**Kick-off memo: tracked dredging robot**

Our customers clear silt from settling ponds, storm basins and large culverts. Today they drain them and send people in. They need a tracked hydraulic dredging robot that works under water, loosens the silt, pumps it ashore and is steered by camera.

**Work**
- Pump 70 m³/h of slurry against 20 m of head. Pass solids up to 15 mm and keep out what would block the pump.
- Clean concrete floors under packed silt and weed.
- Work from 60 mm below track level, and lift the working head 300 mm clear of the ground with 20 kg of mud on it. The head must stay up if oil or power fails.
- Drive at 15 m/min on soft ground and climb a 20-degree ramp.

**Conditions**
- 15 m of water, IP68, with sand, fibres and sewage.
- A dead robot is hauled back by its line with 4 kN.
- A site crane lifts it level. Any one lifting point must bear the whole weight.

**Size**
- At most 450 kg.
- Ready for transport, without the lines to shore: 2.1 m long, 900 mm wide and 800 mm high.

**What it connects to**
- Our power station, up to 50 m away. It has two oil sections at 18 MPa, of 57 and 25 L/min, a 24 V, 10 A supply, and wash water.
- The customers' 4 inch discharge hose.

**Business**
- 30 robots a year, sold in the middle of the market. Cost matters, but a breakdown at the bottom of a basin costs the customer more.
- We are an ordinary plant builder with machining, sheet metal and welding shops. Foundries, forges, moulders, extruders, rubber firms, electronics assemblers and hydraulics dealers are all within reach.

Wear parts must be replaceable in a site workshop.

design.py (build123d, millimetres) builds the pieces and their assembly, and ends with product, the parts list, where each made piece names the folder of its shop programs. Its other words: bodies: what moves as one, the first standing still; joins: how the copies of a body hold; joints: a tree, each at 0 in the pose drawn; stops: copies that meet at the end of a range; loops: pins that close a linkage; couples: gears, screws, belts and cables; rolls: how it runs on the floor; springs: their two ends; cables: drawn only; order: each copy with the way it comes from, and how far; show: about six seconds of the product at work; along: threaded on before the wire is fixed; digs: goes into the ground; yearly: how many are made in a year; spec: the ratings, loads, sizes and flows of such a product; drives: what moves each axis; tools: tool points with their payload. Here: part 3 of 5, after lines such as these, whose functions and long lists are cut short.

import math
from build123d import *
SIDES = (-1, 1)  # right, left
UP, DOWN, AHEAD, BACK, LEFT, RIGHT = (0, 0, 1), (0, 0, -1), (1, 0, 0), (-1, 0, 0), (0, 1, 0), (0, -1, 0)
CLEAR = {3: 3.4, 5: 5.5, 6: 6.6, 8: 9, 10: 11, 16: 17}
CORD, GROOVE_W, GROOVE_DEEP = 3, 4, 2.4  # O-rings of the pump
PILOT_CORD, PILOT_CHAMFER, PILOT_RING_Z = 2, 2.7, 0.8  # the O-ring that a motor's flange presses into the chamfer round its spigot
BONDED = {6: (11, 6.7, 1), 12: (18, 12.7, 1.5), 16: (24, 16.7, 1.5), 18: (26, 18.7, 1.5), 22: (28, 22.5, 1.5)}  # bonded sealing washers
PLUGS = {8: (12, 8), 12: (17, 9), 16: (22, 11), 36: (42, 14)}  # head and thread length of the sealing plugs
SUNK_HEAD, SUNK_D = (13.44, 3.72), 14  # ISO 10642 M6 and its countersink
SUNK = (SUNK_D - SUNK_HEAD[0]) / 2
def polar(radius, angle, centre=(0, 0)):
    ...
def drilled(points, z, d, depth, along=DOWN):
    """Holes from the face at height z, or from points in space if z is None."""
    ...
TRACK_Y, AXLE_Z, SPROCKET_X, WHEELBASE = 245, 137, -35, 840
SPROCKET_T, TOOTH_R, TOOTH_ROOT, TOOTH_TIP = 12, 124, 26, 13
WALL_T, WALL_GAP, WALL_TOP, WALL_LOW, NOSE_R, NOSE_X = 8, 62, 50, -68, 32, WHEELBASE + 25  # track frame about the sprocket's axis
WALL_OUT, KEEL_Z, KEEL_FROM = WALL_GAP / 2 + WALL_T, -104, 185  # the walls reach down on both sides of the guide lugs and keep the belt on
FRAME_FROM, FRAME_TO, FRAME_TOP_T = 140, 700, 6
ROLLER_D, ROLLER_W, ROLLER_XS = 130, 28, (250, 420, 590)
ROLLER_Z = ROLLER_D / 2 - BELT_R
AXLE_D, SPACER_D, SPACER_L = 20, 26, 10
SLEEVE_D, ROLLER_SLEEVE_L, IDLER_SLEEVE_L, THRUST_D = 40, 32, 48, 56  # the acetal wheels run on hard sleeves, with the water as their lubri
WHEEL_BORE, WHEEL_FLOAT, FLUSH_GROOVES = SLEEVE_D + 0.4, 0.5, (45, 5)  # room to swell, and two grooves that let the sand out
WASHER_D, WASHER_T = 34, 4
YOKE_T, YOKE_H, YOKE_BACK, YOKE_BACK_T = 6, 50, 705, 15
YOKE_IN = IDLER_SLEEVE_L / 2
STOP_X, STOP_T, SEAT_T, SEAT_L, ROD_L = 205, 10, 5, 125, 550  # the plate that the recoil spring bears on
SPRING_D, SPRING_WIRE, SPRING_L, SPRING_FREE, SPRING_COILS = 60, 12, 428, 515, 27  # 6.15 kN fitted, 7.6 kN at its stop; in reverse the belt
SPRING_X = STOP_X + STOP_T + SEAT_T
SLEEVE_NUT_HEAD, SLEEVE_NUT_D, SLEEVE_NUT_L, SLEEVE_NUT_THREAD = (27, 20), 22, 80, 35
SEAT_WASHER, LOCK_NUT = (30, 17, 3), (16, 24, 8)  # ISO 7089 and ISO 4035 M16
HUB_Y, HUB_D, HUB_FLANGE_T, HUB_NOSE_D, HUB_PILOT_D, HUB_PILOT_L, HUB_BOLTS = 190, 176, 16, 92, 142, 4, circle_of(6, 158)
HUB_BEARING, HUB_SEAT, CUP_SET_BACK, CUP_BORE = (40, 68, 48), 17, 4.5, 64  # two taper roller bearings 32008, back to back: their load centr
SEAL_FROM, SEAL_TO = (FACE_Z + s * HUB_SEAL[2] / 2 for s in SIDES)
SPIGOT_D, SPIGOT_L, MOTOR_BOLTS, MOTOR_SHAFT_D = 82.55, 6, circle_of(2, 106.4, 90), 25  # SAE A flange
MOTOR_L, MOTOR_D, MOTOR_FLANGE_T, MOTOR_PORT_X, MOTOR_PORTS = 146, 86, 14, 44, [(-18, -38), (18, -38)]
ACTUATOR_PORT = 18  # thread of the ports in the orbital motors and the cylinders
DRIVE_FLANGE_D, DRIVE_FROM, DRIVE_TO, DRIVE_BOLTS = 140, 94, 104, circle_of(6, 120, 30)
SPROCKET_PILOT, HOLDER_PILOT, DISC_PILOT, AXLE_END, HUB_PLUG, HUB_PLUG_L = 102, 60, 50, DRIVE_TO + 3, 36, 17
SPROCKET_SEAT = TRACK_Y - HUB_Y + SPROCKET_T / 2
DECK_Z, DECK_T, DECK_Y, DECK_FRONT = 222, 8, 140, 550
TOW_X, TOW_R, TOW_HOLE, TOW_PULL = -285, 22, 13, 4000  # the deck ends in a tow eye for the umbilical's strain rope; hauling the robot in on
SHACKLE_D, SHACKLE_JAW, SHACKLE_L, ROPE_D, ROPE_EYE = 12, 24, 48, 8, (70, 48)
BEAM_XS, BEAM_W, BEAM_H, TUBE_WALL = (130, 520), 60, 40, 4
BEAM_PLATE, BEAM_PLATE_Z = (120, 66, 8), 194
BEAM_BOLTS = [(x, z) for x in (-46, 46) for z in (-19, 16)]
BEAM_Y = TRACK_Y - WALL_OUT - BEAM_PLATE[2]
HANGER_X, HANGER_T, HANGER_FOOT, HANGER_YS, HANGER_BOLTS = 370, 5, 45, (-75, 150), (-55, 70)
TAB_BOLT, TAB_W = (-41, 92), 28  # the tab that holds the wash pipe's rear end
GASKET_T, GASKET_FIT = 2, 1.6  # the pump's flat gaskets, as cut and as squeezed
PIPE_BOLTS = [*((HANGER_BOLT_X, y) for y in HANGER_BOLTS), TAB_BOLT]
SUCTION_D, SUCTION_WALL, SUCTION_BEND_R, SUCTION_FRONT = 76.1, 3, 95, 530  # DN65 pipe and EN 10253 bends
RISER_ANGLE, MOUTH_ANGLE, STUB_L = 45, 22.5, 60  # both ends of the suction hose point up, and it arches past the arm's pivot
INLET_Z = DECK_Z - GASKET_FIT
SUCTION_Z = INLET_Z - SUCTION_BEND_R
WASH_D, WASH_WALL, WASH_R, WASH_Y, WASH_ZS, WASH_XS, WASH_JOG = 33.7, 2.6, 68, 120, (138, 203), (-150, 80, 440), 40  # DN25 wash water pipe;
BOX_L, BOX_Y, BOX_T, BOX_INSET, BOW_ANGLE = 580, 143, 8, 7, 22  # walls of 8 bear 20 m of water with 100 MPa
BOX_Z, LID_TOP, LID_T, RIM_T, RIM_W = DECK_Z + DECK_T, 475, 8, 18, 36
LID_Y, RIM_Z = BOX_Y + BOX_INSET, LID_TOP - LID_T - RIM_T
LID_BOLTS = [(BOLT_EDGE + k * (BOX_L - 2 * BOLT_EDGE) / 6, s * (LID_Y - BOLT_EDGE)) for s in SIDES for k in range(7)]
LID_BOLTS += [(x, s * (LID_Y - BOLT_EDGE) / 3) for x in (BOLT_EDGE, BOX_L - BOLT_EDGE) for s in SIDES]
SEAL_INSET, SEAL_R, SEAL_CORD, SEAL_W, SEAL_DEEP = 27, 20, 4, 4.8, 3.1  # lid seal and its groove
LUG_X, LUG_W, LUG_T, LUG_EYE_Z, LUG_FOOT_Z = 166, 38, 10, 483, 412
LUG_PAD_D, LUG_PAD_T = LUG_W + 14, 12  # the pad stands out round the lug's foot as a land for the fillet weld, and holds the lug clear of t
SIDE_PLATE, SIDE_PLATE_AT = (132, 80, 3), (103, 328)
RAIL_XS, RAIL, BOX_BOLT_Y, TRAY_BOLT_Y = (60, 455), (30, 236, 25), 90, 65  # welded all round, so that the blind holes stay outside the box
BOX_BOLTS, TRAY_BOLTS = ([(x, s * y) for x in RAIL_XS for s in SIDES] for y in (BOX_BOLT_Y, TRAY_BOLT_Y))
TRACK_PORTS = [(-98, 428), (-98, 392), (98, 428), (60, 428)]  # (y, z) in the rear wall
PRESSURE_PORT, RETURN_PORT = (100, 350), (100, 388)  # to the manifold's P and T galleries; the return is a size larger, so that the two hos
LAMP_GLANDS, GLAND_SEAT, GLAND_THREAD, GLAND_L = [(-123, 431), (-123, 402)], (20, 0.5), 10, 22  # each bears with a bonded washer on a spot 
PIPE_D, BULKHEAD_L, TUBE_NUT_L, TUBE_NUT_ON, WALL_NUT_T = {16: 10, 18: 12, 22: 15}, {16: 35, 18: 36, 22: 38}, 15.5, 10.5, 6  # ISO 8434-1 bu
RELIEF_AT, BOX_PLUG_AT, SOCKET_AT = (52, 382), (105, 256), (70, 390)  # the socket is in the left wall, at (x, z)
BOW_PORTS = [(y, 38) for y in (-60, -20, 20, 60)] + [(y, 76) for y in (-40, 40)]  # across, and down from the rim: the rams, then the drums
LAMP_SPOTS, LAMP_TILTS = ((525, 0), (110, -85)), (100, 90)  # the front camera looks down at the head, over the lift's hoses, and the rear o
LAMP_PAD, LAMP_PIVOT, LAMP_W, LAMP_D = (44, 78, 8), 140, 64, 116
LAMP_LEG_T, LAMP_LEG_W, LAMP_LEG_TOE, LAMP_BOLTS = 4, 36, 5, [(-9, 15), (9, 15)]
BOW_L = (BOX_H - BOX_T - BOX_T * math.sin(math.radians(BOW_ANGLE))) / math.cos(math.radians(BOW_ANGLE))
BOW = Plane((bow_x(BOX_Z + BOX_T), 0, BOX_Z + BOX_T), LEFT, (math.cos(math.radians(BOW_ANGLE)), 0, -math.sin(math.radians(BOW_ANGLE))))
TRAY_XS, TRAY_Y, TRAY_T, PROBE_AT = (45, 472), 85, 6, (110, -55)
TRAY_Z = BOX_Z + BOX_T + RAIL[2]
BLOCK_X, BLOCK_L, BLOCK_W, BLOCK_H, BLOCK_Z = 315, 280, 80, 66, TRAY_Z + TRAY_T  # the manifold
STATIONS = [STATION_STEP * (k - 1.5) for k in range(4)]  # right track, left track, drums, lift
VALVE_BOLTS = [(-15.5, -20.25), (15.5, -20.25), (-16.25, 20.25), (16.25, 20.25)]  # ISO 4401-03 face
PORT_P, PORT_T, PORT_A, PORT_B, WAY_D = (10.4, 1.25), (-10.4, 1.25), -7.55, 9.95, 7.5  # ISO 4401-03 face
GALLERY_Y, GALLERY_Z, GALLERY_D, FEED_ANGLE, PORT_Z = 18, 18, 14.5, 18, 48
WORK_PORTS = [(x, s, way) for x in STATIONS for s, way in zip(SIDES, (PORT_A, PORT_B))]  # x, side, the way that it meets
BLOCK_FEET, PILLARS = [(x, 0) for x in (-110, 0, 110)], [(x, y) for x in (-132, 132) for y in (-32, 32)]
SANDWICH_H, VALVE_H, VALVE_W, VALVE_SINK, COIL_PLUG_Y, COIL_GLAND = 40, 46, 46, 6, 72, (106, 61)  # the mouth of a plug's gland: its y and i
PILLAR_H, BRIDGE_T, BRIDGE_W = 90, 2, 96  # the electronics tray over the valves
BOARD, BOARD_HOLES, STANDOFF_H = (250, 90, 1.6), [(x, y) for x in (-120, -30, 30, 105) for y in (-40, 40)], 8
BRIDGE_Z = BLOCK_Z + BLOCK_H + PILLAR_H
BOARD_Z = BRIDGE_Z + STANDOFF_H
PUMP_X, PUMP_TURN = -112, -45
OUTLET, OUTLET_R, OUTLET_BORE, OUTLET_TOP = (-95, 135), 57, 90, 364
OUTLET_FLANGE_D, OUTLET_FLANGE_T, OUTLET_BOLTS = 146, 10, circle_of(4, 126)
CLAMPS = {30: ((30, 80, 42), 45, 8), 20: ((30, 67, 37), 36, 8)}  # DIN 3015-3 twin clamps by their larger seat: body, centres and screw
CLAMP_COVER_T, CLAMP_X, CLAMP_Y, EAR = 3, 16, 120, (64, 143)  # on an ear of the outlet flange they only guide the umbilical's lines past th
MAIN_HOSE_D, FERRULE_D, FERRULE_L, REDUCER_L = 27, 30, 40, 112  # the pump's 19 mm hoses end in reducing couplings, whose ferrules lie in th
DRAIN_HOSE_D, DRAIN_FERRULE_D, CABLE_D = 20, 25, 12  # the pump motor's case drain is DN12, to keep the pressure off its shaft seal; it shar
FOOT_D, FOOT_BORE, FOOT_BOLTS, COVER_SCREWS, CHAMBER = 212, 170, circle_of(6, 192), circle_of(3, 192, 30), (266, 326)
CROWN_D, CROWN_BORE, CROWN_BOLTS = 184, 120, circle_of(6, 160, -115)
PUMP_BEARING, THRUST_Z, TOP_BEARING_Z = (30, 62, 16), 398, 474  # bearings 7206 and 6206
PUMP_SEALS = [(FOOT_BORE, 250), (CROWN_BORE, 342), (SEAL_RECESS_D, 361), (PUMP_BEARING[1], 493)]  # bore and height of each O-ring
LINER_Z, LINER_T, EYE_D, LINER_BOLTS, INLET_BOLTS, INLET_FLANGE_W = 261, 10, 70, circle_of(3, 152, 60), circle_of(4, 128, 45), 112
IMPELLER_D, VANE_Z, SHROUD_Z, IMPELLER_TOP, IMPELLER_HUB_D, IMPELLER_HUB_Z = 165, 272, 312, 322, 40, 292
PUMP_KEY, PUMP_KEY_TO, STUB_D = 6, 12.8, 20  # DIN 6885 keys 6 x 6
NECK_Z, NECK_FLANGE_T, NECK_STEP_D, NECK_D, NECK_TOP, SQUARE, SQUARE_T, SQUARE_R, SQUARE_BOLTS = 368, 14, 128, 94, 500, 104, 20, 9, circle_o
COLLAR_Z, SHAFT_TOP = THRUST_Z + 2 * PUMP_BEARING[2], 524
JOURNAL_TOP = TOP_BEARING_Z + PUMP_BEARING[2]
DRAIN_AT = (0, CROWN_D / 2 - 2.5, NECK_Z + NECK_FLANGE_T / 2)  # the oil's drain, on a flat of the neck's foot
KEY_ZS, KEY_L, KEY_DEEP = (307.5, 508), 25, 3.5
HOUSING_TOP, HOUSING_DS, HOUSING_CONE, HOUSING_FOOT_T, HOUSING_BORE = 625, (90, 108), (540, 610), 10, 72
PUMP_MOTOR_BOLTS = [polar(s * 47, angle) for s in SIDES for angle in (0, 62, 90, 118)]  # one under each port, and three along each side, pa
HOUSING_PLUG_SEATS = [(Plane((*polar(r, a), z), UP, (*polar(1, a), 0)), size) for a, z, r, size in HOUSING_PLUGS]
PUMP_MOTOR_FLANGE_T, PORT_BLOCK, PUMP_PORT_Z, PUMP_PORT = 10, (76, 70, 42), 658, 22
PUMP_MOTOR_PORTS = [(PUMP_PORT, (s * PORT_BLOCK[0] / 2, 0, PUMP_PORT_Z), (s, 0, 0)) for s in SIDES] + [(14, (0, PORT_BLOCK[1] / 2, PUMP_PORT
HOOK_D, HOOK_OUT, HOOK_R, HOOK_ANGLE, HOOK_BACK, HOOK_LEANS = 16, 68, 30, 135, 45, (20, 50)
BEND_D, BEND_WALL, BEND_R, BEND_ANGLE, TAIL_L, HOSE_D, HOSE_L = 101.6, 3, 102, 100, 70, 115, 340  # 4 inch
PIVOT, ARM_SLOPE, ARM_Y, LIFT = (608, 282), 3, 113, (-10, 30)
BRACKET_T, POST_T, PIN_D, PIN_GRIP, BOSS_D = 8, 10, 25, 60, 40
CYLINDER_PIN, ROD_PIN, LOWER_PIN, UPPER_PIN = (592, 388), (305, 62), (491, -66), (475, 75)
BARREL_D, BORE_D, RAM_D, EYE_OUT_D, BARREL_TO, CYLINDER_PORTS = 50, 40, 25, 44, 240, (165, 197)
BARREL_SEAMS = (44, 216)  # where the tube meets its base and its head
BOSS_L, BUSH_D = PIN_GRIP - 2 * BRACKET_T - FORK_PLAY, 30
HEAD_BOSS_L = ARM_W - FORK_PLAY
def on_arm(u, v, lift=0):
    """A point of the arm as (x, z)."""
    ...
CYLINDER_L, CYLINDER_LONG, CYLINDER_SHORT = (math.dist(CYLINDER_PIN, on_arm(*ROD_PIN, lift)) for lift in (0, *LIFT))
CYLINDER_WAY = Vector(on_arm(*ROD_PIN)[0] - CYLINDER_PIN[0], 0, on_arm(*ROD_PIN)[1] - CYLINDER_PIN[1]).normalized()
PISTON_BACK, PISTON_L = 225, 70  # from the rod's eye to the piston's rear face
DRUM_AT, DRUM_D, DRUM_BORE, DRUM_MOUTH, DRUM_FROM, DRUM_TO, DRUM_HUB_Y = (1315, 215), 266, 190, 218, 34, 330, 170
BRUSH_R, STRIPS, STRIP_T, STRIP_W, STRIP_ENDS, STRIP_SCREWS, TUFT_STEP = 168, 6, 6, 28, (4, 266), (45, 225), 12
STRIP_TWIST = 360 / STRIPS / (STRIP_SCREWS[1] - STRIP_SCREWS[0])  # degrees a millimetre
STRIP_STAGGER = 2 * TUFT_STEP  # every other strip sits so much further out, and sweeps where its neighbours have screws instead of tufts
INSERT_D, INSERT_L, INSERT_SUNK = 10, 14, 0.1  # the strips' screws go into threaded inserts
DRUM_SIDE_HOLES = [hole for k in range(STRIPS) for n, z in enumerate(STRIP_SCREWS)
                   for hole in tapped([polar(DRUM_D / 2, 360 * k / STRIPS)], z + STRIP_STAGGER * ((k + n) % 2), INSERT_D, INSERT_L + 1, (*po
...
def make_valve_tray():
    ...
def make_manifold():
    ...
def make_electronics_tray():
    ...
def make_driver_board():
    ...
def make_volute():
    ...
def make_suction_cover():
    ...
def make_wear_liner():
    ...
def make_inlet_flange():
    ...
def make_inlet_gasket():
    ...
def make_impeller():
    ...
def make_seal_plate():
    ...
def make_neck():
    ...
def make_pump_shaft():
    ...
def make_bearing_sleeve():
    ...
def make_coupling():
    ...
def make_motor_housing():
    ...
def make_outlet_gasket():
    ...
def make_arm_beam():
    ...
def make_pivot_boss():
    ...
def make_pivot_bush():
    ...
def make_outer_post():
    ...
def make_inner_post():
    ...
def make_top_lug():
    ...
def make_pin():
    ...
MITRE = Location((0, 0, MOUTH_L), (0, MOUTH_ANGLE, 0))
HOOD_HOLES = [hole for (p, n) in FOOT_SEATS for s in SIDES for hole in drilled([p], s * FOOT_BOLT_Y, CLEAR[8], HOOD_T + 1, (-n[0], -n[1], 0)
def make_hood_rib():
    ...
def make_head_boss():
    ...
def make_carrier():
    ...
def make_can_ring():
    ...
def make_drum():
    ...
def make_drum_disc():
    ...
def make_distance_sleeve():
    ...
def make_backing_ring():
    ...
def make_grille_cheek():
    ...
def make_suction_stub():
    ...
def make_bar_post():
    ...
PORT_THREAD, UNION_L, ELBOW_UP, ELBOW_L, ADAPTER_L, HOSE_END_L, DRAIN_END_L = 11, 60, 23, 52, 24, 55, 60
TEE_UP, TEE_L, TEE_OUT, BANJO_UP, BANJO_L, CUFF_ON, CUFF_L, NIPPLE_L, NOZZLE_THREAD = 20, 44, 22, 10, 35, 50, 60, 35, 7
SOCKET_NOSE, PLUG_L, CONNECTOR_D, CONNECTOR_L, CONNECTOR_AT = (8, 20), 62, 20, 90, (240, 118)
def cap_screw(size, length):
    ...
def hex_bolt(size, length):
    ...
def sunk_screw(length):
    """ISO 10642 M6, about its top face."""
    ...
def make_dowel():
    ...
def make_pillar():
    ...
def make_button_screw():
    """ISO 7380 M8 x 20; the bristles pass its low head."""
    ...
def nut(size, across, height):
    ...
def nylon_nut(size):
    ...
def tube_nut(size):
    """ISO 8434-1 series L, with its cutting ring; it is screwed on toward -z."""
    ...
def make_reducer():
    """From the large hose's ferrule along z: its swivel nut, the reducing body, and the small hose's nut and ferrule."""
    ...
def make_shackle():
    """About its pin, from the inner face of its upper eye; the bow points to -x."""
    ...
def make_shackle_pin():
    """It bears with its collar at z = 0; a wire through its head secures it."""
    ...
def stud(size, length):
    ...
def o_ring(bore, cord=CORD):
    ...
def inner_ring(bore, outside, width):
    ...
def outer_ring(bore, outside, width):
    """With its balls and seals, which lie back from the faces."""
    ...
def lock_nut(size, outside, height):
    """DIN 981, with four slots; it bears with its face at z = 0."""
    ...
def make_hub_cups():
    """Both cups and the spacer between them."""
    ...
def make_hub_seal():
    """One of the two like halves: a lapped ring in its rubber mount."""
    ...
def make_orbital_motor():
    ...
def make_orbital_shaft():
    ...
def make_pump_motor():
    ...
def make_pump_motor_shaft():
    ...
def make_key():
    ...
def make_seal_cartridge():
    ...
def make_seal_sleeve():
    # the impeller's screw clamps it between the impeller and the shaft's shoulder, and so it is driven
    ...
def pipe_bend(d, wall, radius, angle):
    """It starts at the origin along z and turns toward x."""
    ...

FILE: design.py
def make_discharge_hose():
    # the first stretch of the hose that runs to the shore
    smooth, rib, middle = TAIL_L - 18, 12, HOSE_D / 2 - 1.5
    with BuildPart() as piece:
        with BuildSketch(Plane.XZ):
            with BuildLine():
                Polyline((middle, HOSE_L), (BEND_D / 2, HOSE_L), (BEND_D / 2, 0), (middle, 0), (middle, smooth))
                for k in range(2 * (HOSE_L - smooth) // rib):
                    SagittaArc((middle, smooth + k * rib / 2), (middle, smooth + (k + 1) * rib / 2), 1 if k % 2 else -1)
            make_face()
        revolve(axis=Axis.Z)
    return piece.part


def make_hose_clamp():
    bore = HOSE_D - 3.6
    with BuildPart() as piece:
        rod(bore + 3, (0, 0, 0), (0, 0, 22))
        rod(11, (-bore / 2 - 7, -28, 11), (-bore / 2 - 7, 28, 11))
        for s in SIDES:
            rod(16, (-bore / 2 - 5, s * 14, 0), (-bore / 2 - 5, s * 14, 22))
        rod(bore, (0, 0, 0), (0, 0, 22), Mode.SUBTRACT)
    return piece.part


def make_suction_cuff():
    return turned([(88, 0), (88, 10), (92, 10), (92, 32), (88, 32), (88, CUFF_L), (SUCTION_D, CUFF_L), (SUCTION_D, 0, 1)])


def make_wash_nipple():
    return turned([(BAR_D, 0, 0.5), (BAR_D, 8), (54, 8, 1), (54, NIPPLE_L, 1), (28, NIPPLE_L), (28, 0)])


def make_nozzle():
    """The jet leaves its bore along z, and a sloping face spreads it and turns it toward x."""
    mouth_z = NOZZLE_L - 16
    with BuildPart() as piece:
        hexagon(13, 0.1, 9)
        revolve(half_section([(0, -NOZZLE_THREAD), (10, -NOZZLE_THREAD, 0.5), (10, 1), (12, 1), (12, NOZZLE_L, 1), (0, NOZZLE_L)]), Axis.Z)
        with BuildSketch(Plane.XZ):
            add(outline([(-2, mouth_z), (10, mouth_z), polar(17, 90 - NOZZLE_DEFLECTS, (-2, mouth_z + 5)), (-2, mouth_z + 5)]))
        extrude(amount=10, both=True, mode=Mode.SUBTRACT)
        rod(3, (0, 0, -NOZZLE_THREAD), (0, 0, mouth_z), Mode.SUBTRACT)
    return piece.part


def plug(size):
    head, length = PLUGS[size]
    with BuildPart() as piece:
        revolve(half_section([(0, -length), (size, -length, 0.6), (size, 0), (head, 0), (head, 4, 1), (0, 4)]), Axis.Z)
        hexagon(size / 2, -2, 4, Mode.SUBTRACT)
    return piece.part


def make_relief_valve():
    with BuildPart() as piece:
        fitting_foot(20, BOX_T + 2, 27)
        revolve(half_section([(0, 8), (24, 8), (24, 22, 2), (8, 22), (8, 25), (14, 25), (14, 28, 1), (0, 28)]), Axis.Z)  # the knob lifts the poppet
        rod(13, (0, 0, -BOX_T - 2), (0, 0, 6), Mode.SUBTRACT)
    return piece.part


def make_socket():
    with BuildPart() as piece:
        fitting_foot(16, BOX_T + 2, 24)
        rod(22, (0, 0, SOCKET_NOSE[0]), (0, 0, SOCKET_NOSE[1]))
    return piece.part


def make_umbilical_plug():
    with BuildPart() as piece:
        revolve(half_section([(22, SOCKET_NOSE[0] + 1), (30, SOCKET_NOSE[0] + 1, 1), (30, 34, 2), (24, 34), (24, 48), (16, PLUG_L), (0, PLUG_L), (0, SOCKET_NOSE[1]), (22, SOCKET_NOSE[1])]), Axis.Z)
    return piece.part


def make_lamp_connector():
    half = [(0, 0), (9, 0), (CONNECTOR_D - 4, 14), (CONNECTOR_D - 4, 26), (CONNECTOR_D, 26, 1)]
    return turned(half + [(d, CONNECTOR_L - z, *edge) for d, z, *edge in half[::-1]])


def fitting_foot(size, thread, across):
    rod(size, (0, 0, -thread), (0, 0, 0))
    hexagon(across, 0, 8)


def straight_fitting(size, thread, across, length, nut_across=None, ferrule_d=None):
    """With the nut of its pipe, or the nut and ferrule of its hose."""
    with BuildPart() as piece:
        fitting_foot(size, thread, across)
        rod(size - 2, (0, 0, 8), (0, 0, length))
        hexagon(nut_across or size + 3, 11, ADAPTER_L)
        if length > ADAPTER_L:
            rod(ferrule_d or size + 2, (0, 0, ADAPTER_L + 5), (0, 0, length))
        rod(size - 8, (0, 0, -thread), (0, 0, length), Mode.SUBTRACT)
    return piece.part


def elbow_fitting(size, across):
    with BuildPart() as piece:
        fitting_foot(size, BULKHEAD_L[size], across)
        with Locations((0, 0, 8)):
            Box(size, size, ELBOW_UP + size / 2 - 8, align=(Align.CENTER, Align.CENTER, Align.MIN))
        rod(size - 2, (0, 0, ELBOW_UP), (ELBOW_L, 0, ELBOW_UP))
        rod(size + 2, (size, 0, ELBOW_UP), (ELBOW_L, 0, ELBOW_UP))
        rod(size - 8, (0, 0, -BULKHEAD_L[size]), (0, 0, ELBOW_UP + 5), Mode.SUBTRACT)
        rod(size - 9, (0, 0, ELBOW_UP), (ELBOW_L, 0, ELBOW_UP), Mode.SUBTRACT)
    return piece.part


def make_port_tee():
    with BuildPart() as piece:
        fitting_foot(16, PORT_THREAD, 22)
        rod(16, (0, 0, 8), (0, 0, TEE_L))
        hexagon(19, TEE_L - 12, TEE_L)
        rod(14, (0, 0, TEE_UP), (TEE_OUT, 0, TEE_UP))
        rod(8, (0, 0, -PORT_THREAD), (0, 0, TEE_L), Mode.SUBTRACT)
        rod(7, (0, 0, TEE_UP), (TEE_OUT, 0, TEE_UP), Mode.SUBTRACT)
    return piece.part


def make_banjo():
    with BuildPart() as piece:
        revolve(half_section([(0, -PORT_THREAD), (ACTUATOR_PORT, -PORT_THREAD), (ACTUATOR_PORT, 0), (24, 0), (24, 18, 1), (0, 18)]), Axis.Z)
        hexagon(17, 18, 21)
        rod(15, (0, 0, BANJO_UP), (BANJO_L, 0, BANJO_UP))
        with BuildSketch(Plane.YZ.offset(BANJO_L)):
            with Locations((0, BANJO_UP)):
                RegularPolygon(19 / 2, 6, major_radius=False)
        extrude(amount=-14)
        rod(8, (0, 0, -PORT_THREAD), (0, 0, BANJO_UP + 5), Mode.SUBTRACT)
        rod(7, (0, 0, BANJO_UP), (BANJO_L, 0, BANJO_UP), Mode.SUBTRACT)
    return piece.part


HOOK_WAY = Vector(math.sin(math.radians(-HOOK_ANGLE)), 0, math.cos(math.radians(HOOK_ANGLE)))
HOOK_TURN = Vector(-HOOK_R * (1 - math.cos(math.radians(HOOK_ANGLE))), 0, HOOK_OUT + HOOK_R * math.sin(math.radians(HOOK_ANGLE)))


def make_swept_hose_end():
    with BuildPart() as piece:
        with BuildSketch(Plane.XY.offset(HOOK_OUT)):
            Circle(HOOK_D / 2)
        revolve(axis=Axis((-HOOK_R, 0, HOOK_OUT), RIGHT), revolution_arc=HOOK_ANGLE)
        rod(HOOK_D, (0, 0, 0), (0, 0, HOOK_OUT))
        fitting_foot(PUMP_PORT, PORT_THREAD, 27)
        hexagon(27, 11, ADAPTER_L)
        rod(25, HOOK_TURN, HOOK_TURN + HOOK_WAY * HOOK_BACK)
    return piece.part


def make_lamp_gland():
    """Its cap squeezes a seal onto the cable, and grips it."""
    with BuildPart() as piece:
        rod(12, (0, 0, -GLAND_THREAD), (0, 0, 6))
        hexagon(17, 0, 4)
        hexagon(17, 6, 14)
        revolve(half_section([(0, 14), (16, 14), (16, GLAND_L - 4), (12, GLAND_L), (0, GLAND_L)]), Axis.Z)
        rod(6.5, (0, 0, -GLAND_THREAD), (0, 0, GLAND_L), Mode.SUBTRACT)
    return piece.part


def make_sandwich_valve():
    with BuildPart() as piece:
        Box(VALVE_W, 110, SANDWICH_H, align=(Align.CENTER, Align.CENTER, Align.MIN))
        rod(24, (0, -72, SANDWICH_H / 2), (0, 72, SANDWICH_H / 2))
        drill(drilled(VALVE_BOLTS, SANDWICH_H, CLEAR[5], SANDWICH_H + 1) + drilled([PORT_P, PORT_T, (0, PORT_A), (0, PORT_B)], SANDWICH_H, WAY_D, SANDWICH_H + 1))
    return piece.part


def make_valve():
    with BuildPart() as piece:
        Box(VALVE_W, 76, VALVE_H, align=(Align.CENTER, Align.CENTER, Align.MIN))
        for s in SIDES:
            rod(VALVE_W - 2, (0, s * 38, VALVE_H / 2), (0, s * 94, VALVE_H / 2))
            rod(28, (0, s * 94, VALVE_H / 2), (0, s * 105, VALVE_H / 2))
            with Locations((0, s * COIL_PLUG_Y, VALVE_H + 10)):
                Box(28, 28, 36)  # EN 175301 plug, with its gland outward
            rod(17, (0, s * COIL_PLUG_Y, COIL_GLAND[1]), (0, s * COIL_GLAND[0], COIL_GLAND[1]))
        drill(drilled(VALVE_BOLTS, VALVE_H, CLEAR[5], VALVE_H + 1) + drilled([PORT_P, PORT_T, (0, PORT_A), (0, PORT_B)], 0, WAY_D, 12, UP))
        for x, y in VALVE_BOLTS:
            rod(9.5, (x, y, VALVE_H - VALVE_SINK), (x, y, VALVE_H), Mode.SUBTRACT)
    return piece.part


def make_leak_probe():
    """Its tip stands well clear of the bright floor, which would throw its light back."""
    with BuildPart() as piece:
        revolve(half_section([(0, -16), (9, -16, 3), (9, -10), (12, -10), (12, 18, 1), (0, 18)]), Axis.Z)
        hexagon(17, 0, 6)
    return piece.part


def make_lamp():
    """It looks along z and tilts about y."""
    with BuildPart() as piece:
        revolve(half_section([(0, -38), (14, -38), (14, -28), (46, -28, 4), (58, -6), (58, 19), (82, 24), (86, 32), (LAMP_D, 32, 2), (LAMP_D, 46, 3), (92, 46), (90, 43), (0, 43)]), Axis.Z)
        rod(22, (0, -LAMP_W / 2, 0), (0, LAMP_W / 2, 0))
        for s in SIDES:
            rod(6, (0, s * LAMP_W / 2, 0), (0, s * (LAMP_W / 2 - 12), 0), Mode.SUBTRACT)
    return piece.part


def make_cylinder_barrel():
    seam = pipe(BARREL_D + 2, 1.6, 1.5)
    with BuildPart() as piece:
        Cylinder(EYE_OUT_D / 2, BOSS_L)
        rod(34, (10, 0, 0), (32, 0, 0))
        rod(BARREL_D, (32, 0, 0), (BARREL_TO, 0, 0))
        with Locations(*[Location((x, 0, 0), (0, 90, 0)) for x in BARREL_SEAMS]):
            add(seam, mode=Mode.SUBTRACT)
        with Locations((sum(CYLINDER_PORTS) / 2, 31, 0)):
            Box(62, 22, 28)
        with Locations((sum(CYLINDER_PORTS) / 2, 28, 27)):
            Box(62, 28, 30)  # beside the ports: the counterbalance valve of the rod side
        rod(22, (200, 28, 28), (232, 28, 28))
        rod(10, (60, 34, 0), (CYLINDER_PORTS[0], 34, 0))
        rod(18, (60, 20, 0), (60, 42, 0))
        Cylinder(PIN_D / 2 + 0.02, PIN_GRIP, mode=Mode.SUBTRACT)
        rod(BORE_D, (CYLINDER_SHORT - PISTON_BACK, 0, 0), (CYLINDER_LONG - PISTON_BACK + PISTON_L, 0, 0), Mode.SUBTRACT)
        rod(RAM_D + 0.08, (CYLINDER_SHORT - PISTON_BACK, 0, 0), (BARREL_TO, 0, 0), Mode.SUBTRACT)
        for x in CYLINDER_PORTS:
            rod(ACTUATOR_PORT, (x, 42, 0), (x, 29, 0), Mode.SUBTRACT)
    return piece.part


def make_cylinder_ram():
    with BuildPart() as piece:
        Cylinder(EYE_OUT_D / 2, HEAD_BOSS_L)
        rod(RAM_D, (-PISTON_BACK, 0, 0), (0, 0, 0))
        rod(BORE_D - 0.08, (-PISTON_BACK, 0, 0), (PISTON_L - PISTON_BACK, 0, 0))
        Cylinder(PIN_D / 2 + 0.02, PIN_GRIP, mode=Mode.SUBTRACT)
    return piece.part


def bristle_strip(hand):
    """Two rows of tufts on a back that winds round the drum: right-handed for hand 1."""
    seat, (z0, z1) = DRUM_D / 2 + 0.03, STRIP_ENDS
    angle, half = lambda z: hand * STRIP_TWIST * (z - STRIP_SCREWS[0]), math.degrees(STRIP_W / DRUM_D)
    with BuildPart() as piece:
        with BuildSketch(Plane.XY.offset(z0), mode=Mode.PRIVATE) as section:
            with BuildLine():
                arcs = [CenterArc((0, 0), r, angle(z0) - half, 2 * half) for r in (seat, seat + STRIP_T)]
                for end in (0, 1):
                    Line(arcs[0] @ end, arcs[1] @ end)
            make_face()
        add(Solid.extrude_linear_with_rotation(section.sketch.face(), (0, 0, z0), (0, 0, z1 - z0), angle(z1) - angle(z0)))
        add([Solid.make_cone(4, 7.5, BRUSH_R - seat - 3, Plane((*polar(seat + 2.5, angle(z) + s * half * 0.52), z), z_dir=(*polar(1, angle(z) + s * half * 0.6), 0)))
             for z in range(z0 + 9, z1 - 5, TUFT_STEP) if min(abs(z - screw) for screw in STRIP_SCREWS) > 10 for s in SIDES])
        drill([hole | {"countersink": SUNK_D} for z in STRIP_SCREWS for hole in drilled([polar(seat + STRIP_T, angle(z))], z, CLEAR[6], STRIP_T + 1, (*polar(-1, angle(z)), 0))])
    return piece.part


# ---- Places
def on(origin, z_dir, x_dir=None):
    return Location(Plane(origin=Vector(*origin), x_dir=x_dir, z_dir=z_dir))


def upright(x, y, z, thickness):
    """For a plate that is drawn as seen from the right, with its middle at y."""
    return on((x, y + thickness / 2, z), RIGHT, AHEAD)


def across(x, y, z, s):
    return on((x, y, z), (0, s, 0), BACK)


def spots(places, points, z, flip=False):
    """Places on a face of each of these, for screws that come from above it or, flipped, from below."""
    return [place * Location((*p, z), (180 * flip, 0, 0)) for place in places for p in points]


def raised(places, z):
    return spots(places, [(0, 0)], z)


def past_bend(place, radius, angle):
    """The far end of a pipe bend that starts at this place."""
    return place * Pos(radius, 0, 0) * Rot(0, angle, 0) * Pos(-radius, 0, 0)


def plate_on(frame, u, v, y, thickness):
    return frame.location * Pos(u, v, -y - thickness / 2)


IDLER_X, PUMP, BLOCK = SPROCKET_X + WHEELBASE, Pos(PUMP_X, 0, 0), Pos(BLOCK_X, 0, BLOCK_Z)
TURNED_PUMP, OUTLET_AT = PUMP * Rot(0, 0, PUMP_TURN), Pos(PUMP_X + OUTLET[0], OUTLET[1], OUTLET_TOP)
TRACK_HUBS = [across(SPROCKET_X, s * HUB_Y, AXLE_Z, s) for s in SIDES]
DRUM_HUBS = [across(DRUM_AT[0], s * DRUM_HUB_Y, DRUM_AT[1], s) for s in SIDES]
HUBS, DRUMS = TRACK_HUBS + DRUM_HUBS, [across(DRUM_AT[0], s * DRUM_FROM, DRUM_AT[1], s) for s in SIDES]
ROLLER_AXLES = [across(SPROCKET_X + x, s * TRACK_Y, AXLE_Z + ROLLER_Z, s) for s in SIDES for x in ROLLER_XS]
IDLER_AXLES = [across(IDLER_X, s * TRACK_Y, AXLE_Z, s) for s in SIDES]
ROLLER_ENDS, IDLER_ENDS = ([axle * Rot(turn, 0, 0) for axle in axles for turn in (0, 180)] for axles in (ROLLER_AXLES, IDLER_AXLES))
TENSIONERS = [on((SPROCKET_X, s * TRACK_Y, AXLE_Z), AHEAD, LEFT) for s in SIDES]
SEAT_FRONT = SPRING_X + SPRING_L + SEAT_T
LOCK_NUTS = [place * Location((0, 0, x), (180, 0, 0)) for place in TENSIONERS for x in (YOKE_BACK, STOP_X - SLEEVE_NUT_HEAD[1])]
SHACKLE = Pos(TOW_X, 0, DECK_Z + DECK_T)
BEAM_PLATES = [on((x, s * (BEAM_Y + BEAM_PLATE[2] / 2) + BEAM_PLATE[2] / 2, BEAM_PLATE_Z), RIGHT, AHEAD) for s in SIDES for x in BEAM_XS]
PIN_POINTS = [(p, s * ARM_Y, s) for p in (PIVOT, CYLINDER_PIN, on_arm(*ROD_PIN), on_arm(*LOWER_PIN)) for s in SIDES] + [(on_arm(*UPPER_PIN), 0, -1)]
PINS = [across(x, y + s * PIN_GRIP / 2, z, -s) for (x, z), y, s in PIN_POINTS]
WASHERS = raised(IDLER_ENDS, YOKE_IN + YOKE_T + SPACER_L) + raised(PINS, PIN_GRIP) + spots([PUMP], [(0, 0)], IMPELLER_HUB_Z, True)
THRUST_WASHERS = raised(ROLLER_ENDS, WALL_OUT + ROLLER_SLEEVE_L)
CYLINDERS = [on((CYLINDER_PIN[0], s * ARM_Y, CYLINDER_PIN[1]), RIGHT, CYLINDER_WAY) for s in SIDES]
VALVES = [BLOCK * Pos(x, 0, BLOCK_H) for x in STATIONS]
WORK_FITTINGS = [on((BLOCK_X + x, s * BLOCK_W / 2, BLOCK_Z + PORT_Z), (0, s, 0), AHEAD) for x, s, y in WORK_PORTS]
GALLERY_ENDS = {end: [on((BLOCK_X + end * BLOCK_L / 2, s * GALLERY_Y, BLOCK_Z + GALLERY_Z), (end, 0, 0), LEFT) for s in (1, -1)] for end in SIDES}
BONDED_T = BONDED[16][2]
TRACK_UNIONS = [on((BOX_INSET - BONDED_T, y, z), BACK, LEFT) for y, z in TRACK_PORTS]
PRESSURE_ELBOW, RETURN_ELBOW = (on((BOX_INSET - BONDED_T, y, z), BACK, LEFT) for y, z in (PRESSURE_PORT, RETURN_PORT))
P_GALLERY, T_GALLERY = GALLERY_ENDS[-1]
BOW_ELBOWS = [BOW.location * Location((y, BOW_L - down, BONDED_T), (0, 0, 90)) for y, down in BOW_PORTS]
BULKHEADS = {16: TRACK_UNIONS + BOW_ELBOWS, 18: [PRESSURE_ELBOW], 22: [RETURN_ELBOW]}
GLANDS = [on((BOX_INSET + GLAND_SEAT[1] - BONDED_T, y, z), BACK, LEFT) for y, z in LAMP_GLANDS]
RELIEF, BOX_PLUG = (on((BOX_INSET, y, z), BACK, LEFT) for y, z in (RELIEF_AT, BOX_PLUG_AT))
SOCKET, CONNECTOR = across(SOCKET_AT[0], BOX_Y, SOCKET_AT[1], 1), on((*CONNECTOR_AT, LID_TOP + CONNECTOR_D / 2), AHEAD)
LARGE_CLAMP_H, CLAMP_H = (body[2] + CLAMP_COVER_T for body, _, _ in CLAMPS.values())
LARGE_CLAMP, TWIN_CLAMP = (OUTLET_AT * Location((-CLAMP_X, CLAMP_Y, GASKET_FIT - down), (180, 0, 0)) for down in (0, LARGE_CLAMP_H))
REDUCERS = [LARGE_CLAMP * on((-body[0] / 2, s * centres / 2, body[2] / 2), AHEAD, LEFT) for body, centres, _ in [CLAMPS[FERRULE_D]] for s in SIDES]
SMALL_CLAMP = OUTLET_AT * Pos(CLAMP_X, CLAMP_Y, GASKET_FIT + OUTLET_FLANGE_T)
TRACK_MOTOR_PORTS, DRUM_MOTOR_PORTS = ([on((x - MOTOR_PORT_X, s * (y + w), z + v), BACK, (0, -s, 0)) for s in SIDES for v, w in MOTOR_PORTS]
                                       for x, y, z in ((SPROCKET_X, HUB_Y, AXLE_Z), (DRUM_AT[0], DRUM_HUB_Y, DRUM_AT[1])))
RAM_PORTS = [cylinder * on((x, 42, 0), LEFT, AHEAD) for cylinder in CYLINDERS for x in CYLINDER_PORTS]
HOOKS = [TURNED_PUMP * on((s * PORT_BLOCK[0] / 2, 0, PUMP_PORT_Z), (s, 0, 0), (0, *polar(1, 90 + lean))) for s, lean in zip((1, -1), HOOK_LEANS)]
CASE_DRAIN = TURNED_PUMP * on(*PUMP_MOTOR_PORTS[2][1:])
BEND_AT = OUTLET_AT * Location((0, 0, GASKET_FIT + OUTLET_FLANGE_T), (0, 0, 180))
TAIL_AT = past_bend(BEND_AT, BEND_R, BEND_ANGLE)
LAMP_PADS = [Pos(x, y, LID_TOP) for x, y in LAMP_SPOTS]
LAMP_LEGS = [pad * Location((0, 0, LAMP_PAD[2]), (0, 0, turn)) for pad in LAMP_PADS for turn in (0, 180)]
LAMPS = [pad * Location((0, 0, LAMP_PAD[2] + LAMP_PIVOT), (0, tilt, 0)) for pad, tilt in zip(LAMP_PADS, LAMP_TILTS)]
STRIP_PLACES = [drum * Location((0, 0, STRIP_STAGGER * (k % 2)), (0, 0, 360 * k / STRIPS)) for drum in DRUMS for k in range(STRIPS)]
INSERTS = [drum * on(hole["at"], -Vector(hole["along"])) * Pos(0, 0, -INSERT_SUNK) for drum in DRUMS for hole in DRUM_SIDE_HOLES]
STRIP_SCREW_PLACES = raised(INSERTS, INSERT_SUNK + STRIP_T + 0.03 - SUNK)
FOOT_SCREW_PLACES = [HEAD.location * on(hole["at"], hole["along"]) * Pos(0, 0, HOOD_T) for hole in HOOD_HOLES]
NOZZLES = [HEAD.location * Pos(*BAR_AT) * on(hole["at"], -Vector(hole["along"]), (*polar(1, -NOZZLE_DIP - 90), 0)) for hole in BAR_HOLES]
RISER, MOUTH = on((SUCTION_FRONT, 0, SUCTION_Z), AHEAD, UP), on((DRUM_AT[0] + HOOD_BACK - HOOD_T, 0, DRUM_AT[1] + MOUTH_V), BACK, UP)
STUBS = [past_bend(RISER, SUCTION_BEND_R, RISER_ANGLE), MOUTH * MITRE * Pos(0, 0, MOUTH_PLATE_T)]
CUFFS = raised(STUBS, STUB_L - CUFF_ON)
DRUM_HOSE_ENDS = [on((DRUM_AT[0] + HOOD_BACK, s * DRUM_HOSE_Y, DRUM_AT[1] + HOSE_SLOT_V), AHEAD, LEFT) for s in SIDES]
LIP = on((DRUM_AT[0] + HOOD_BACK, 0, DRUM_AT[1] + LIP_SCREW_V), AHEAD, LEFT)
NIPPLES = [on((x, WASH_Y, z), way) for x, z, way in ((WASH_XS[0], WASH_ZS[1], BACK), (WASH_XS[2], WASH_ZS[0], AHEAD))] + [on((DRUM_AT[0] + BAR_AT[0], BAR_Y, DRUM_AT[1] + BAR_AT[1]), LEFT)]

if __name__ == "__main__":
    cross_beam, beam_plate, inner_wall, outer_wall, frame_top, spring_stop = make_cross_beam(), make_beam_plate(), make_inner_wall(), make_outer_wall(), make_frame_top(), make_spring_stop()
    hub_housing, hub_axle, clamp_ring, hub_seal, seal_holder, hub_plug = make_hub_housing(), make_hub_axle(), make_clamp_ring(), make_hub_seal(), make_seal_holder(), plug(HUB_PLUG)
    orbital_motor, orbital_shaft, hub_nut, sprocket, belt = make_orbital_motor(), make_orbital_shaft(), lock_nut(40, 58, 9), make_sprocket(), make_belt()
    roller_axle, idler_axle, spacer, end_washer, roller, idler = make_roller_axle(), make_idler_axle(), make_spacer(), make_end_washer(), make_roller(), make_idler()
    roller_sleeve, idler_sleeve, thrust_washer, dowel, pillar, reducer = make_roller_sleeve(), make_idler_sleeve(), make_thrust_washer(), make_dowel(), make_pillar(), make_reducer()
    yoke_leg, yoke_back, spring_seat, recoil_spring, tension_rod, tension_nut = make_yoke_leg(), make_yoke_back(), make_spring_seat(), make_recoil_spring(), stud(16, ROD_L), nylon_nut(16)

    sleeve_nut, stop_tube, rod_lock_nut, seat_washer, grille_cheek = make_sleeve_nut(), make_stop_tube(), nut(*LOCK_NUT), ring(*SEAT_WASHER), make_grille_cheek()
    distance_sleeve, backing_ring, strip_insert = make_distance_sleeve(), make_backing_ring(), pipe(INSERT_D, (INSERT_D - 6) / 2, INSERT_L, -INSERT_L)
    hub_in, hub_out, pump_in, pump_out = inner_ring(*HUB_BEARING), make_hub_cups(), inner_ring(*PUMP_BEARING), outer_ring(*PUMP_BEARING)
    lifting_lug, lug_pad, floor_rail, arm_bracket, lamp_pad, lamp_leg, lamp = make_lifting_lug(), make_lug_pad(), make_floor_rail(), make_arm_bracket(), make_lamp_pad(), make_lamp_leg(), make_lamp()
    sandwich, valve, port_tee, banjo, hook, key, nozzle = make_sandwich_valve(), make_valve(), make_port_tee(), make_banjo(), make_swept_hose_end(), make_key(), make_nozzle()
    union, adapter, hose_end = straight_fitting(16, BULKHEAD_L[16], 22, UNION_L), straight_fitting(16, PORT_THREAD, 22, ADAPTER_L), straight_fitting(ACTUATOR_PORT, PORT_THREAD, 24, HOSE_END_L)
    bonded, hub_ring, inner_bracket = {size: ring(*sizes) for size, sizes in BONDED.items()}, o_ring(int(SPIGOT_D), PILOT_CORD), make_inner_bracket()
    small_elbow, wall_nut, pipe_nut = elbow_fitting(16, 22), {size: nut(size, size + 6, WALL_NUT_T) for size in BULKHEADS}, {size: tube_nut(size) for size in BULKHEADS}
    m16_plug, lamp_gland, standoff, outlet_stud, m8_nut = plug(16), make_lamp_gland(), pipe(4.2, 0.6, STANDOFF_H), stud(8, 35), nylon_nut(8)
    arm_beam, pivot_boss, pivot_bush, outer_post, inner_post, top_lug, pin = make_arm_beam(), make_pivot_boss(), make_pivot_bush(), make_outer_post(), make_inner_post(), make_top_lug(), make_pin()
    barrel, ram, hood_rib, head_boss, can_ring, drum, drum_disc = make_cylinder_barrel(), make_cylinder_ram(), make_hood_rib(), make_head_boss(), make_can_ring(), make_drum(), make_drum_disc()
    carrier, bar_post, stub, cuff, nipple, (right_strip, left_strip) = make_carrier(), make_bar_post(), make_suction_stub(), make_suction_cuff(), make_wash_nipple(), map(bristle_strip, SIDES)
    screw = {size: cap_screw(*size) for size in ((3, 6), (5, 10), (5, 90), (6, 10), (6, 12), (6, 16), (6, 20), (6, 25), (6, 40), (8, 16), (8, 20), (8, 50), (8, 55), (8, 80), (8, 100), (10, 25), (10, 40), (12, 30))}
    lid_bolt, pump_bolt, foot_bolt, cover_screw, strip_screw = hex_bolt(8, 16), hex_bolt(8, 35), make_button_screw(), sunk_screw(25), sunk_screw(20)

    assembly = Compound(children=[
        Pos(0, 0, DECK_Z) * make_deck(),  # Deck-1
        SHACKLE * make_shackle(),  # Shackle-1
        SHACKLE * on((0, 0, -SHACKLE_JAW - SHACKLE_D), DOWN) * make_shackle_pin(),  # Shackle pin-1
        *[upright(x, 0, DECK_Z - BEAM_H / 2, 0) * cross_beam for x in BEAM_XS],  # Cross beam
        *[place * beam_plate for place in BEAM_PLATES],  # Beam plate
        *[across(x + u, s * BEAM_Y, BEAM_PLATE_Z + v, -s) * screw[8, 16] for s in SIDES for x in BEAM_XS for u, v in BEAM_BOLTS],  # Beam screw
        PUMP * Pos(0, 0, INLET_Z) * make_inlet_flange(),  # Inlet flange-1
        PUMP * Pos(0, 0, BOX_Z - (GASKET_T + GASKET_FIT) / 2) * make_inlet_gasket(),  # Inlet gasket-1
        *[place * screw[8, 20] for place in spots([PUMP], INLET_BOLTS, INLET_Z, True)],  # Inlet screw
        on((PUMP_X, 0, INLET_Z), DOWN, AHEAD) * pipe_bend(SUCTION_D, SUCTION_WALL, SUCTION_BEND_R, 90),  # Suction bend-1
        on((PUMP_X + SUCTION_BEND_R, 0, SUCTION_Z), AHEAD) * make_suction_pipe(),  # Suction pipe-1
        RISER * pipe_bend(SUCTION_D, SUCTION_WALL, SUCTION_BEND_R, RISER_ANGLE),  # Riser bend-1
        *[place * stub for place in STUBS],  # Suction stub
        Pos(0, WASH_Y, WASH_ZS[0]) * make_wash_pipe(),  # Wash pipe-1
        *[place * nipple for place in NIPPLES],  # Wash nipple
        Pos(HANGER_X, 0, DECK_Z) * make_pipe_hanger(),  # Pipe hanger-1
        Pos(*TAB_BOLT, DECK_Z - HANGER_T) * make_pipe_tab(),  # Pipe tab-1
        *[on((x, y, DECK_Z - HANGER_T), DOWN) * screw[6, 12] for x, y in PIPE_BOLTS],  # Hanger screw
        *[place * cuff for place in CUFFS],  # Suction cuff

        *[upright(SPROCKET_X, s * (TRACK_Y - WALL_OUT + WALL_T / 2), AXLE_Z, WALL_T) * inner_wall for s in SIDES],  # Inner wall
        *[across(x, s * (TRACK_Y - WALL_GAP / 2), BEAM_PLATE_Z, -s) * dowel for s in SIDES for x in BEAM_XS],  # Dowel
        *[upright(SPROCKET_X, s * (TRACK_Y + WALL_OUT - WALL_T / 2), AXLE_Z, WALL_T) * outer_wall for s in SIDES],  # Outer wall
        *[Pos(SPROCKET_X + (FRAME_FROM + FRAME_TO) / 2, s * TRACK_Y, AXLE_Z + WALL_TOP - FRAME_TOP_T) * frame_top for s in SIDES],  # Frame top
        *[place * spring_stop for place in raised(TENSIONERS, STOP_X)],  # Spring stop
        *[upright(SPROCKET_X, s * TRACK_Y, AXLE_Z, 0) * belt for s in SIDES],  # Track belt
        *[place * sprocket for place in raised(TRACK_HUBS, SPROCKET_SEAT - SPROCKET_T)],  # Sprocket
        *[place * screw[8, 55] for place in spots(TRACK_HUBS, DRIVE_BOLTS, SPROCKET_SEAT - SPROCKET_T, True)],  # Sprocket screw
        *[place * roller_axle for place in ROLLER_AXLES],  # Roller axle
        *[place * roller_sleeve for place in raised(ROLLER_ENDS, WALL_OUT)],  # Roller sleeve
        *[place * roller for place in raised(ROLLER_ENDS, WALL_OUT + WHEEL_FLOAT / 2)],  # Roller
        *[place * thrust_washer for place in THRUST_WASHERS],  # Thrust washer
        *[place * spacer for place in raised(IDLER_ENDS, YOKE_IN + YOKE_T)],  # Spacer
        *[place * end_washer for place in WASHERS],  # End washer
        *[place * screw[8, 16] for place in raised(WASHERS + THRUST_WASHERS, WASHER_T)],  # End screw
        *[place * idler_sleeve for place in raised(IDLER_AXLES, -YOKE_IN)],  # Idler sleeve
        *[place * idler for place in IDLER_AXLES],  # Idler
        *[place * idler_axle for place in IDLER_AXLES],  # Idler axle
        *[upright(IDLER_X, s * TRACK_Y + k * (YOKE_IN + YOKE_T / 2), AXLE_Z, YOKE_T) * yoke_leg for s in SIDES for k in SIDES],  # Yoke leg
        *[place * yoke_back for place in raised(TENSIONERS, YOKE_BACK)],  # Yoke back
        *[place * tension_rod for place in raised(TENSIONERS, YOKE_BACK + YOKE_BACK_T)],  # Tension rod
        *[place * tension_nut for place in raised(TENSIONERS, SEAT_FRONT + SEAT_WASHER[2])],  # Tension nut
        *[place * seat_washer for place in raised(TENSIONERS, SEAT_FRONT)],  # Seat washer
        *[place * sleeve_nut for place in raised(TENSIONERS, STOP_X)],  # Sleeve nut
        *[place * rod_lock_nut for place in LOCK_NUTS],  # Rod lock nut
        *[place * spring_seat for place in spots(TENSIONERS, [(0, 0)], SEAT_FRONT, True) + raised(TENSIONERS, STOP_X + STOP_T)],  # Spring seat
        *[place * stop_tube for place in raised(TENSIONERS, STOP_X + STOP_T + SEAT_L)],  # Stop tube
        *[place * recoil_spring for place in raised(TENSIONERS, SPRING_X)],  # Recoil spring

        *[place * hub_housing for place in HUBS],  # Hub housing
        *[place * screw[8, 20] for place in spots(TRACK_HUBS, HUB_BOLTS, HUB_PILOT_L, True) + spots(DRUM_HUBS, HUB_BOLTS, HUB_FLANGE_T)],  # Hub screw
        *[place * hub_in for place in raised(HUBS, HUB_SEAT)],  # Hub bearing inner
        *[place * hub_out for place in raised(HUBS, HUB_SEAT)],  # Hub bearing outer
        *[place * hub_seal for place in raised(HUBS, SEAL_FROM)],  # Hub seal
        *[place * hub_seal for place in spots(HUBS, [(0, 0)], SEAL_TO, True)],  # Hub seal rotor
        *[place * seal_holder for place in HUBS],  # Seal holder
        *[place * hub_axle for place in HUBS],  # Hub axle
        *[place * hub_nut for place in spots(HUBS, [(0, 0)], HUB_SEAT, True)],  # Hub lock nut
        *[place * hub_plug for place in raised(HUBS, AXLE_END)],  # Hub plug
        *[place * clamp_ring for place in raised(HUBS, SPIGOT_L)],  # Clamp ring
        *[place * hub_ring for place in raised(HUBS, PILOT_RING_Z)],  # Hub O-ring
        *[place * orbital_motor for place in HUBS],  # Orbital motor
        *[place * orbital_shaft for place in HUBS],  # Orbital motor shaft
        *[place * screw[12, 30] for place in spots(HUBS, MOTOR_BOLTS, -MOTOR_FLANGE_T, True)],  # Motor bolt
        *[place * hose_end for place in TRACK_MOTOR_PORTS + RAM_PORTS],  # Hose end
        *[place * banjo for place in DRUM_MOTOR_PORTS],  # Banjo

        Pos(0, 0, BOX_Z) * make_box_shell(),  # Box shell-1
        on((BOX_INSET, 0, 0), AHEAD, LEFT) * make_rear_wall(),  # Rear wall-1
        BOW.location * Pos(0, 0, -BOX_T) * make_bow_plate(),  # Bow plate-1
        Pos(0, 0, RIM_Z) * make_rim(),  # Rim-1
        *[Pos(x, 0, BOX_Z + BOX_T) * floor_rail for x in RAIL_XS],  # Floor rail
        *[on((x, y, DECK_Z), DOWN) * screw[10, 25] for x, y in BOX_BOLTS],  # Box bolt
        *[upright(LUG_X, s * (BOX_Y + LUG_PAD_T / 2), LUG_FOOT_Z, LUG_PAD_T) * lug_pad for s in SIDES],  # Lug pad
        *[upright(LUG_X, s * (BOX_Y + LUG_PAD_T + LUG_T / 2), LUG_FOOT_Z, LUG_T) * lifting_lug for s in SIDES],  # Lifting lug
        upright(SIDE_PLATE_AT[0], -BOX_Y - SIDE_PLATE[2] / 2, SIDE_PLATE_AT[1], SIDE_PLATE[2]) * make_side_plate(),  # Side plate-1
        *[upright(PIVOT[0], s * (ARM_Y + (PIN_GRIP - BRACKET_T) / 2), PIVOT[1], BRACKET_T) * arm_bracket for s in SIDES],  # Arm bracket
        *[upright(PIVOT[0], s * (ARM_Y - (PIN_GRIP - BRACKET_T) / 2), PIVOT[1], BRACKET_T) * inner_bracket for s in SIDES],  # Inner bracket
        Pos(0, 0, RIM_Z + RIM_T - SEAL_DEEP / 2) * make_lid_seal(),  # Lid seal-1
        Pos(0, 0, LID_TOP - LID_T) * make_lid(),  # Lid-1
        *[Pos(x, y, LID_TOP) * lid_bolt for x, y in LID_BOLTS],  # Lid bolt
        *[place * lamp_pad for place in LAMP_PADS],  # Lamp pad
        *[place * lamp_leg for place in LAMP_LEGS],  # Lamp leg
        *[place * screw[6, 10] for place in spots(LAMP_LEGS, LAMP_BOLTS, LAMP_LEG_T)],  # Leg screw
        *[place * lamp for place in LAMPS],  # Lamp
        *[place * across(0, s * (LAMP_W / 2 + LAMP_LEG_T), 0, s) * screw[6, 12] for place in LAMPS for s in SIDES],  # Lamp screw
        CONNECTOR * make_lamp_connector(),  # Lamp connector-1
        *[place * union for place in TRACK_UNIONS],  # Bulkhead union
        *[place * small_elbow for place in BOW_ELBOWS],  # Bulkhead elbow
        PRESSURE_ELBOW * elbow_fitting(18, 24),  # Large bulkhead elbow-1
        RETURN_ELBOW * elbow_fitting(22, 27),  # Return bulkhead elbow-1
        *[place * bonded[16] for place in raised(BULKHEADS[16], -BONDED_T)],  # Bulkhead seal
        *[place * bonded[18] for place in raised(BULKHEADS[18], -BONDED_T)],  # Large bulkhead seal
        *[place * bonded[22] for place in raised(BULKHEADS[22], -BONDED_T)],  # Return bulkhead seal
        *[place * wall_nut[16] for place in spots(BULKHEADS[16], [(0, 0)], -BOX_T - BONDED_T, True)],  # Bulkhead nut
        *[place * wall_nut[18] for place in spots(BULKHEADS[18], [(0, 0)], -BOX_T - BONDED_T, True)],  # Large bulkhead nut
        *[place * wall_nut[22] for place in spots(BULKHEADS[22], [(0, 0)], -BOX_T - BONDED_T, True)],  # Return bulkhead nut
        *[place * pipe_nut[16] for place in spots(BULKHEADS[16], [(0, 0)], TUBE_NUT_ON - BULKHEAD_L[16], True)],  # Tube nut
        *[place * pipe_nut[18] for place in spots(BULKHEADS[18], [(0, 0)], TUBE_NUT_ON - BULKHEAD_L[18], True)],  # Large tube nut
        *[place * pipe_nut[22] for place in spots(BULKHEADS[22], [(0, 0)], TUBE_NUT_ON - BULKHEAD_L[22], True)],  # Return tube nut
        *[place * lamp_gland for place in GLANDS],  # Lamp gland
        *[place * bonded[12] for place in raised(GLANDS, -BONDED_T)],  # Gland seal
        RELIEF * make_relief_valve(),  # Box relief valve-1
        BOX_PLUG * m16_plug,  # Box plug-1
        SOCKET * make_socket(),  # Umbilical socket-1
        SOCKET * make_umbilical_plug(),  # Umbilical plug-1

        Pos(0, 0, TRAY_Z) * make_valve_tray(),  # Valve tray-1
        *[Pos(x, y, BLOCK_Z) * screw[8, 16] for x, y in TRAY_BOLTS],  # Tray screw
        Pos(*PROBE_AT, BLOCK_Z) * make_leak_probe(),  # Leak probe-1
        BLOCK * make_manifold(),  # Manifold-1
        *[place * screw[8, 20] for place in spots([BLOCK], BLOCK_FEET, -TRAY_T, True)],  # Manifold screw
        *[place * sandwich for place in VALVES[:2]],  # Counterbalance valve
        *[place * sandwich for place in VALVES[2:]],  # Cross-port relief valve
        *[place * valve for place in raised(VALVES, SANDWICH_H)],  # Proportional valve
        *[place * screw[5, 90] for place in spots(VALVES, VALVE_BOLTS, SANDWICH_H + VALVE_H - VALVE_SINK)],  # Valve screw
        *[place * adapter for place in WORK_FITTINGS[:6]],  # Port adapter
        *[place * port_tee for place in WORK_FITTINGS[6:]],  # Port tee
        P_GALLERY * straight_fitting(18, PORT_THREAD, 24, ADAPTER_L),  # Supply adapter-1
        T_GALLERY * straight_fitting(18, PORT_THREAD, 24, ADAPTER_L, 27),  # Return adapter-1
        *[place * m16_plug for place in GALLERY_ENDS[1]],  # Gallery plug
        *[place * pillar for place in spots([BLOCK], PILLARS, BLOCK_H)],  # Pillar
        Pos(BLOCK_X, 0, BRIDGE_Z) * make_electronics_tray(),  # Electronics tray-1
        *[Pos(BLOCK_X + x, y, BRIDGE_Z + BRIDGE_T) * screw[5, 10] for x, y in PILLARS],  # Electronics tray screw
        *[Pos(BLOCK_X + x, y, BOARD_Z - STANDOFF_H) * standoff for x, y in BOARD_HOLES],  # Standoff
        Pos(BLOCK_X, 0, BOARD_Z) * make_driver_board(),  # Driver board-1
        *[Pos(BLOCK_X + x, y, BOARD_Z + BOARD[2]) * screw[3, 6] for x, y in BOARD_HOLES],  # Board screw

        PUMP * make_volute(),  # Volute-1
        PUMP * make_suction_cover(),  # Suction cover-1
        PUMP * Pos(0, 0, LINER_Z) * make_wear_liner(),  # Wear liner-1
        *[place * bonded[6] for place in spots([PUMP], LINER_BOLTS, BOX_Z, True)],  # Liner screw seal
        *[place * screw[6, 40] for place in spots([PUMP], LINER_BOLTS, BOX_Z - BONDED[6][2], True)],  # Liner screw
        *[place * cover_screw for place in spots([PUMP], COVER_SCREWS, BOX_Z + SUNK, True)],  # Cover screw
        *[place * pump_bolt for place in spots([PUMP], FOOT_BOLTS, DECK_Z, True)],  # Pump bolt
        PUMP * make_impeller(),  # Impeller-1
        PUMP * make_seal_plate(),  # Seal plate-1
        PUMP * make_seal_cartridge(),  # Mechanical seal-1
        PUMP * make_seal_sleeve(),  # Mechanical seal sleeve-1
        PUMP * make_neck(),  # Neck-1
        *[place * screw[10, 40] for place in spots([PUMP], CROWN_BOLTS, NECK_Z + NECK_FLANGE_T)],  # Neck bolt
        PUMP * make_pump_shaft(),  # Pump shaft-1
        *[PUMP * Pos(STUB_D / 2 - KEY_DEEP, 0, z) * key for z in KEY_ZS],  # Key
        *[PUMP * Pos(0, 0, THRUST_Z + k * PUMP_BEARING[2]) * pump_in for k in (1, 0)],  # Thrust bearing inner
        *[PUMP * Pos(0, 0, THRUST_Z + k * PUMP_BEARING[2]) * pump_out for k in (1, 0)],  # Thrust bearing outer
        PUMP * Pos(0, 0, TOP_BEARING_Z) * pump_in,  # Top bearing inner-1
        PUMP * Pos(0, 0, TOP_BEARING_Z) * pump_out,  # Top bearing outer-1
        PUMP * on((0, 0, THRUST_Z), DOWN) * lock_nut(30, 45, 7),  # Pump lock nut-1
        PUMP * Pos(0, 0, COLLAR_Z) * make_bearing_sleeve(),  # Bearing sleeve-1
        PUMP * Pos(0, 0, JOURNAL_TOP + 2) * make_coupling(),  # Coupling-1
        TURNED_PUMP * make_motor_housing(),  # Motor housing-1
        *[place * screw[8, 20] for place in spots([TURNED_PUMP], SQUARE_BOLTS, NECK_TOP + HOUSING_FOOT_T)],  # Housing screw
        TURNED_PUMP * HOUSING_PLUG_SEATS[0][0].location * plug(12),  # Oil plug-1
        TURNED_PUMP * HOUSING_PLUG_SEATS[1][0].location * m16_plug,  # Filler plug-1
        PUMP * on(DRAIN_AT, LEFT) * plug(8),  # Drain plug-1
        TURNED_PUMP * make_pump_motor(),  # Pump motor-1
        PUMP * make_pump_motor_shaft(),  # Pump motor shaft-1
        *[place * screw[6, 20] for place in spots([TURNED_PUMP], PUMP_MOTOR_BOLTS, HOUSING_TOP + PUMP_MOTOR_FLANGE_T)],  # Pump motor screw
        *[place * hook for place in HOOKS],  # Swept hose end
        CASE_DRAIN * straight_fitting(14, PORT_THREAD, 19, DRAIN_END_L, 27, DRAIN_FERRULE_D),  # Drain hose end-1
        PUMP * Pos(0, 0, PUMP_SEALS[0][1] + GROOVE_W / 2) * o_ring(PUMP_SEALS[0][0] - 5),  # Cover O-ring-1
        PUMP * Pos(0, 0, PUMP_SEALS[1][1] + GROOVE_W / 2) * o_ring(PUMP_SEALS[1][0] - 5),  # Plate O-ring-1
        PUMP * Pos(0, 0, PUMP_SEALS[2][1] + GROOVE_W / 2) * o_ring(PUMP_SEALS[2][0] - 5),  # Neck O-ring-1
        PUMP * Pos(0, 0, PUMP_SEALS[3][1] + GROOVE_W / 2) * o_ring(PUMP_SEALS[3][0] - 5),  # Housing O-ring-1
        PUMP * Pos(0, 0, HOUSING_TOP - PILOT_RING_Z) * o_ring(HOUSING_BORE, PILOT_CORD),  # Motor O-ring-1
        OUTLET_AT * Pos(0, 0, (GASKET_FIT - GASKET_T) / 2) * make_outlet_gasket(),  # Outlet gasket-1
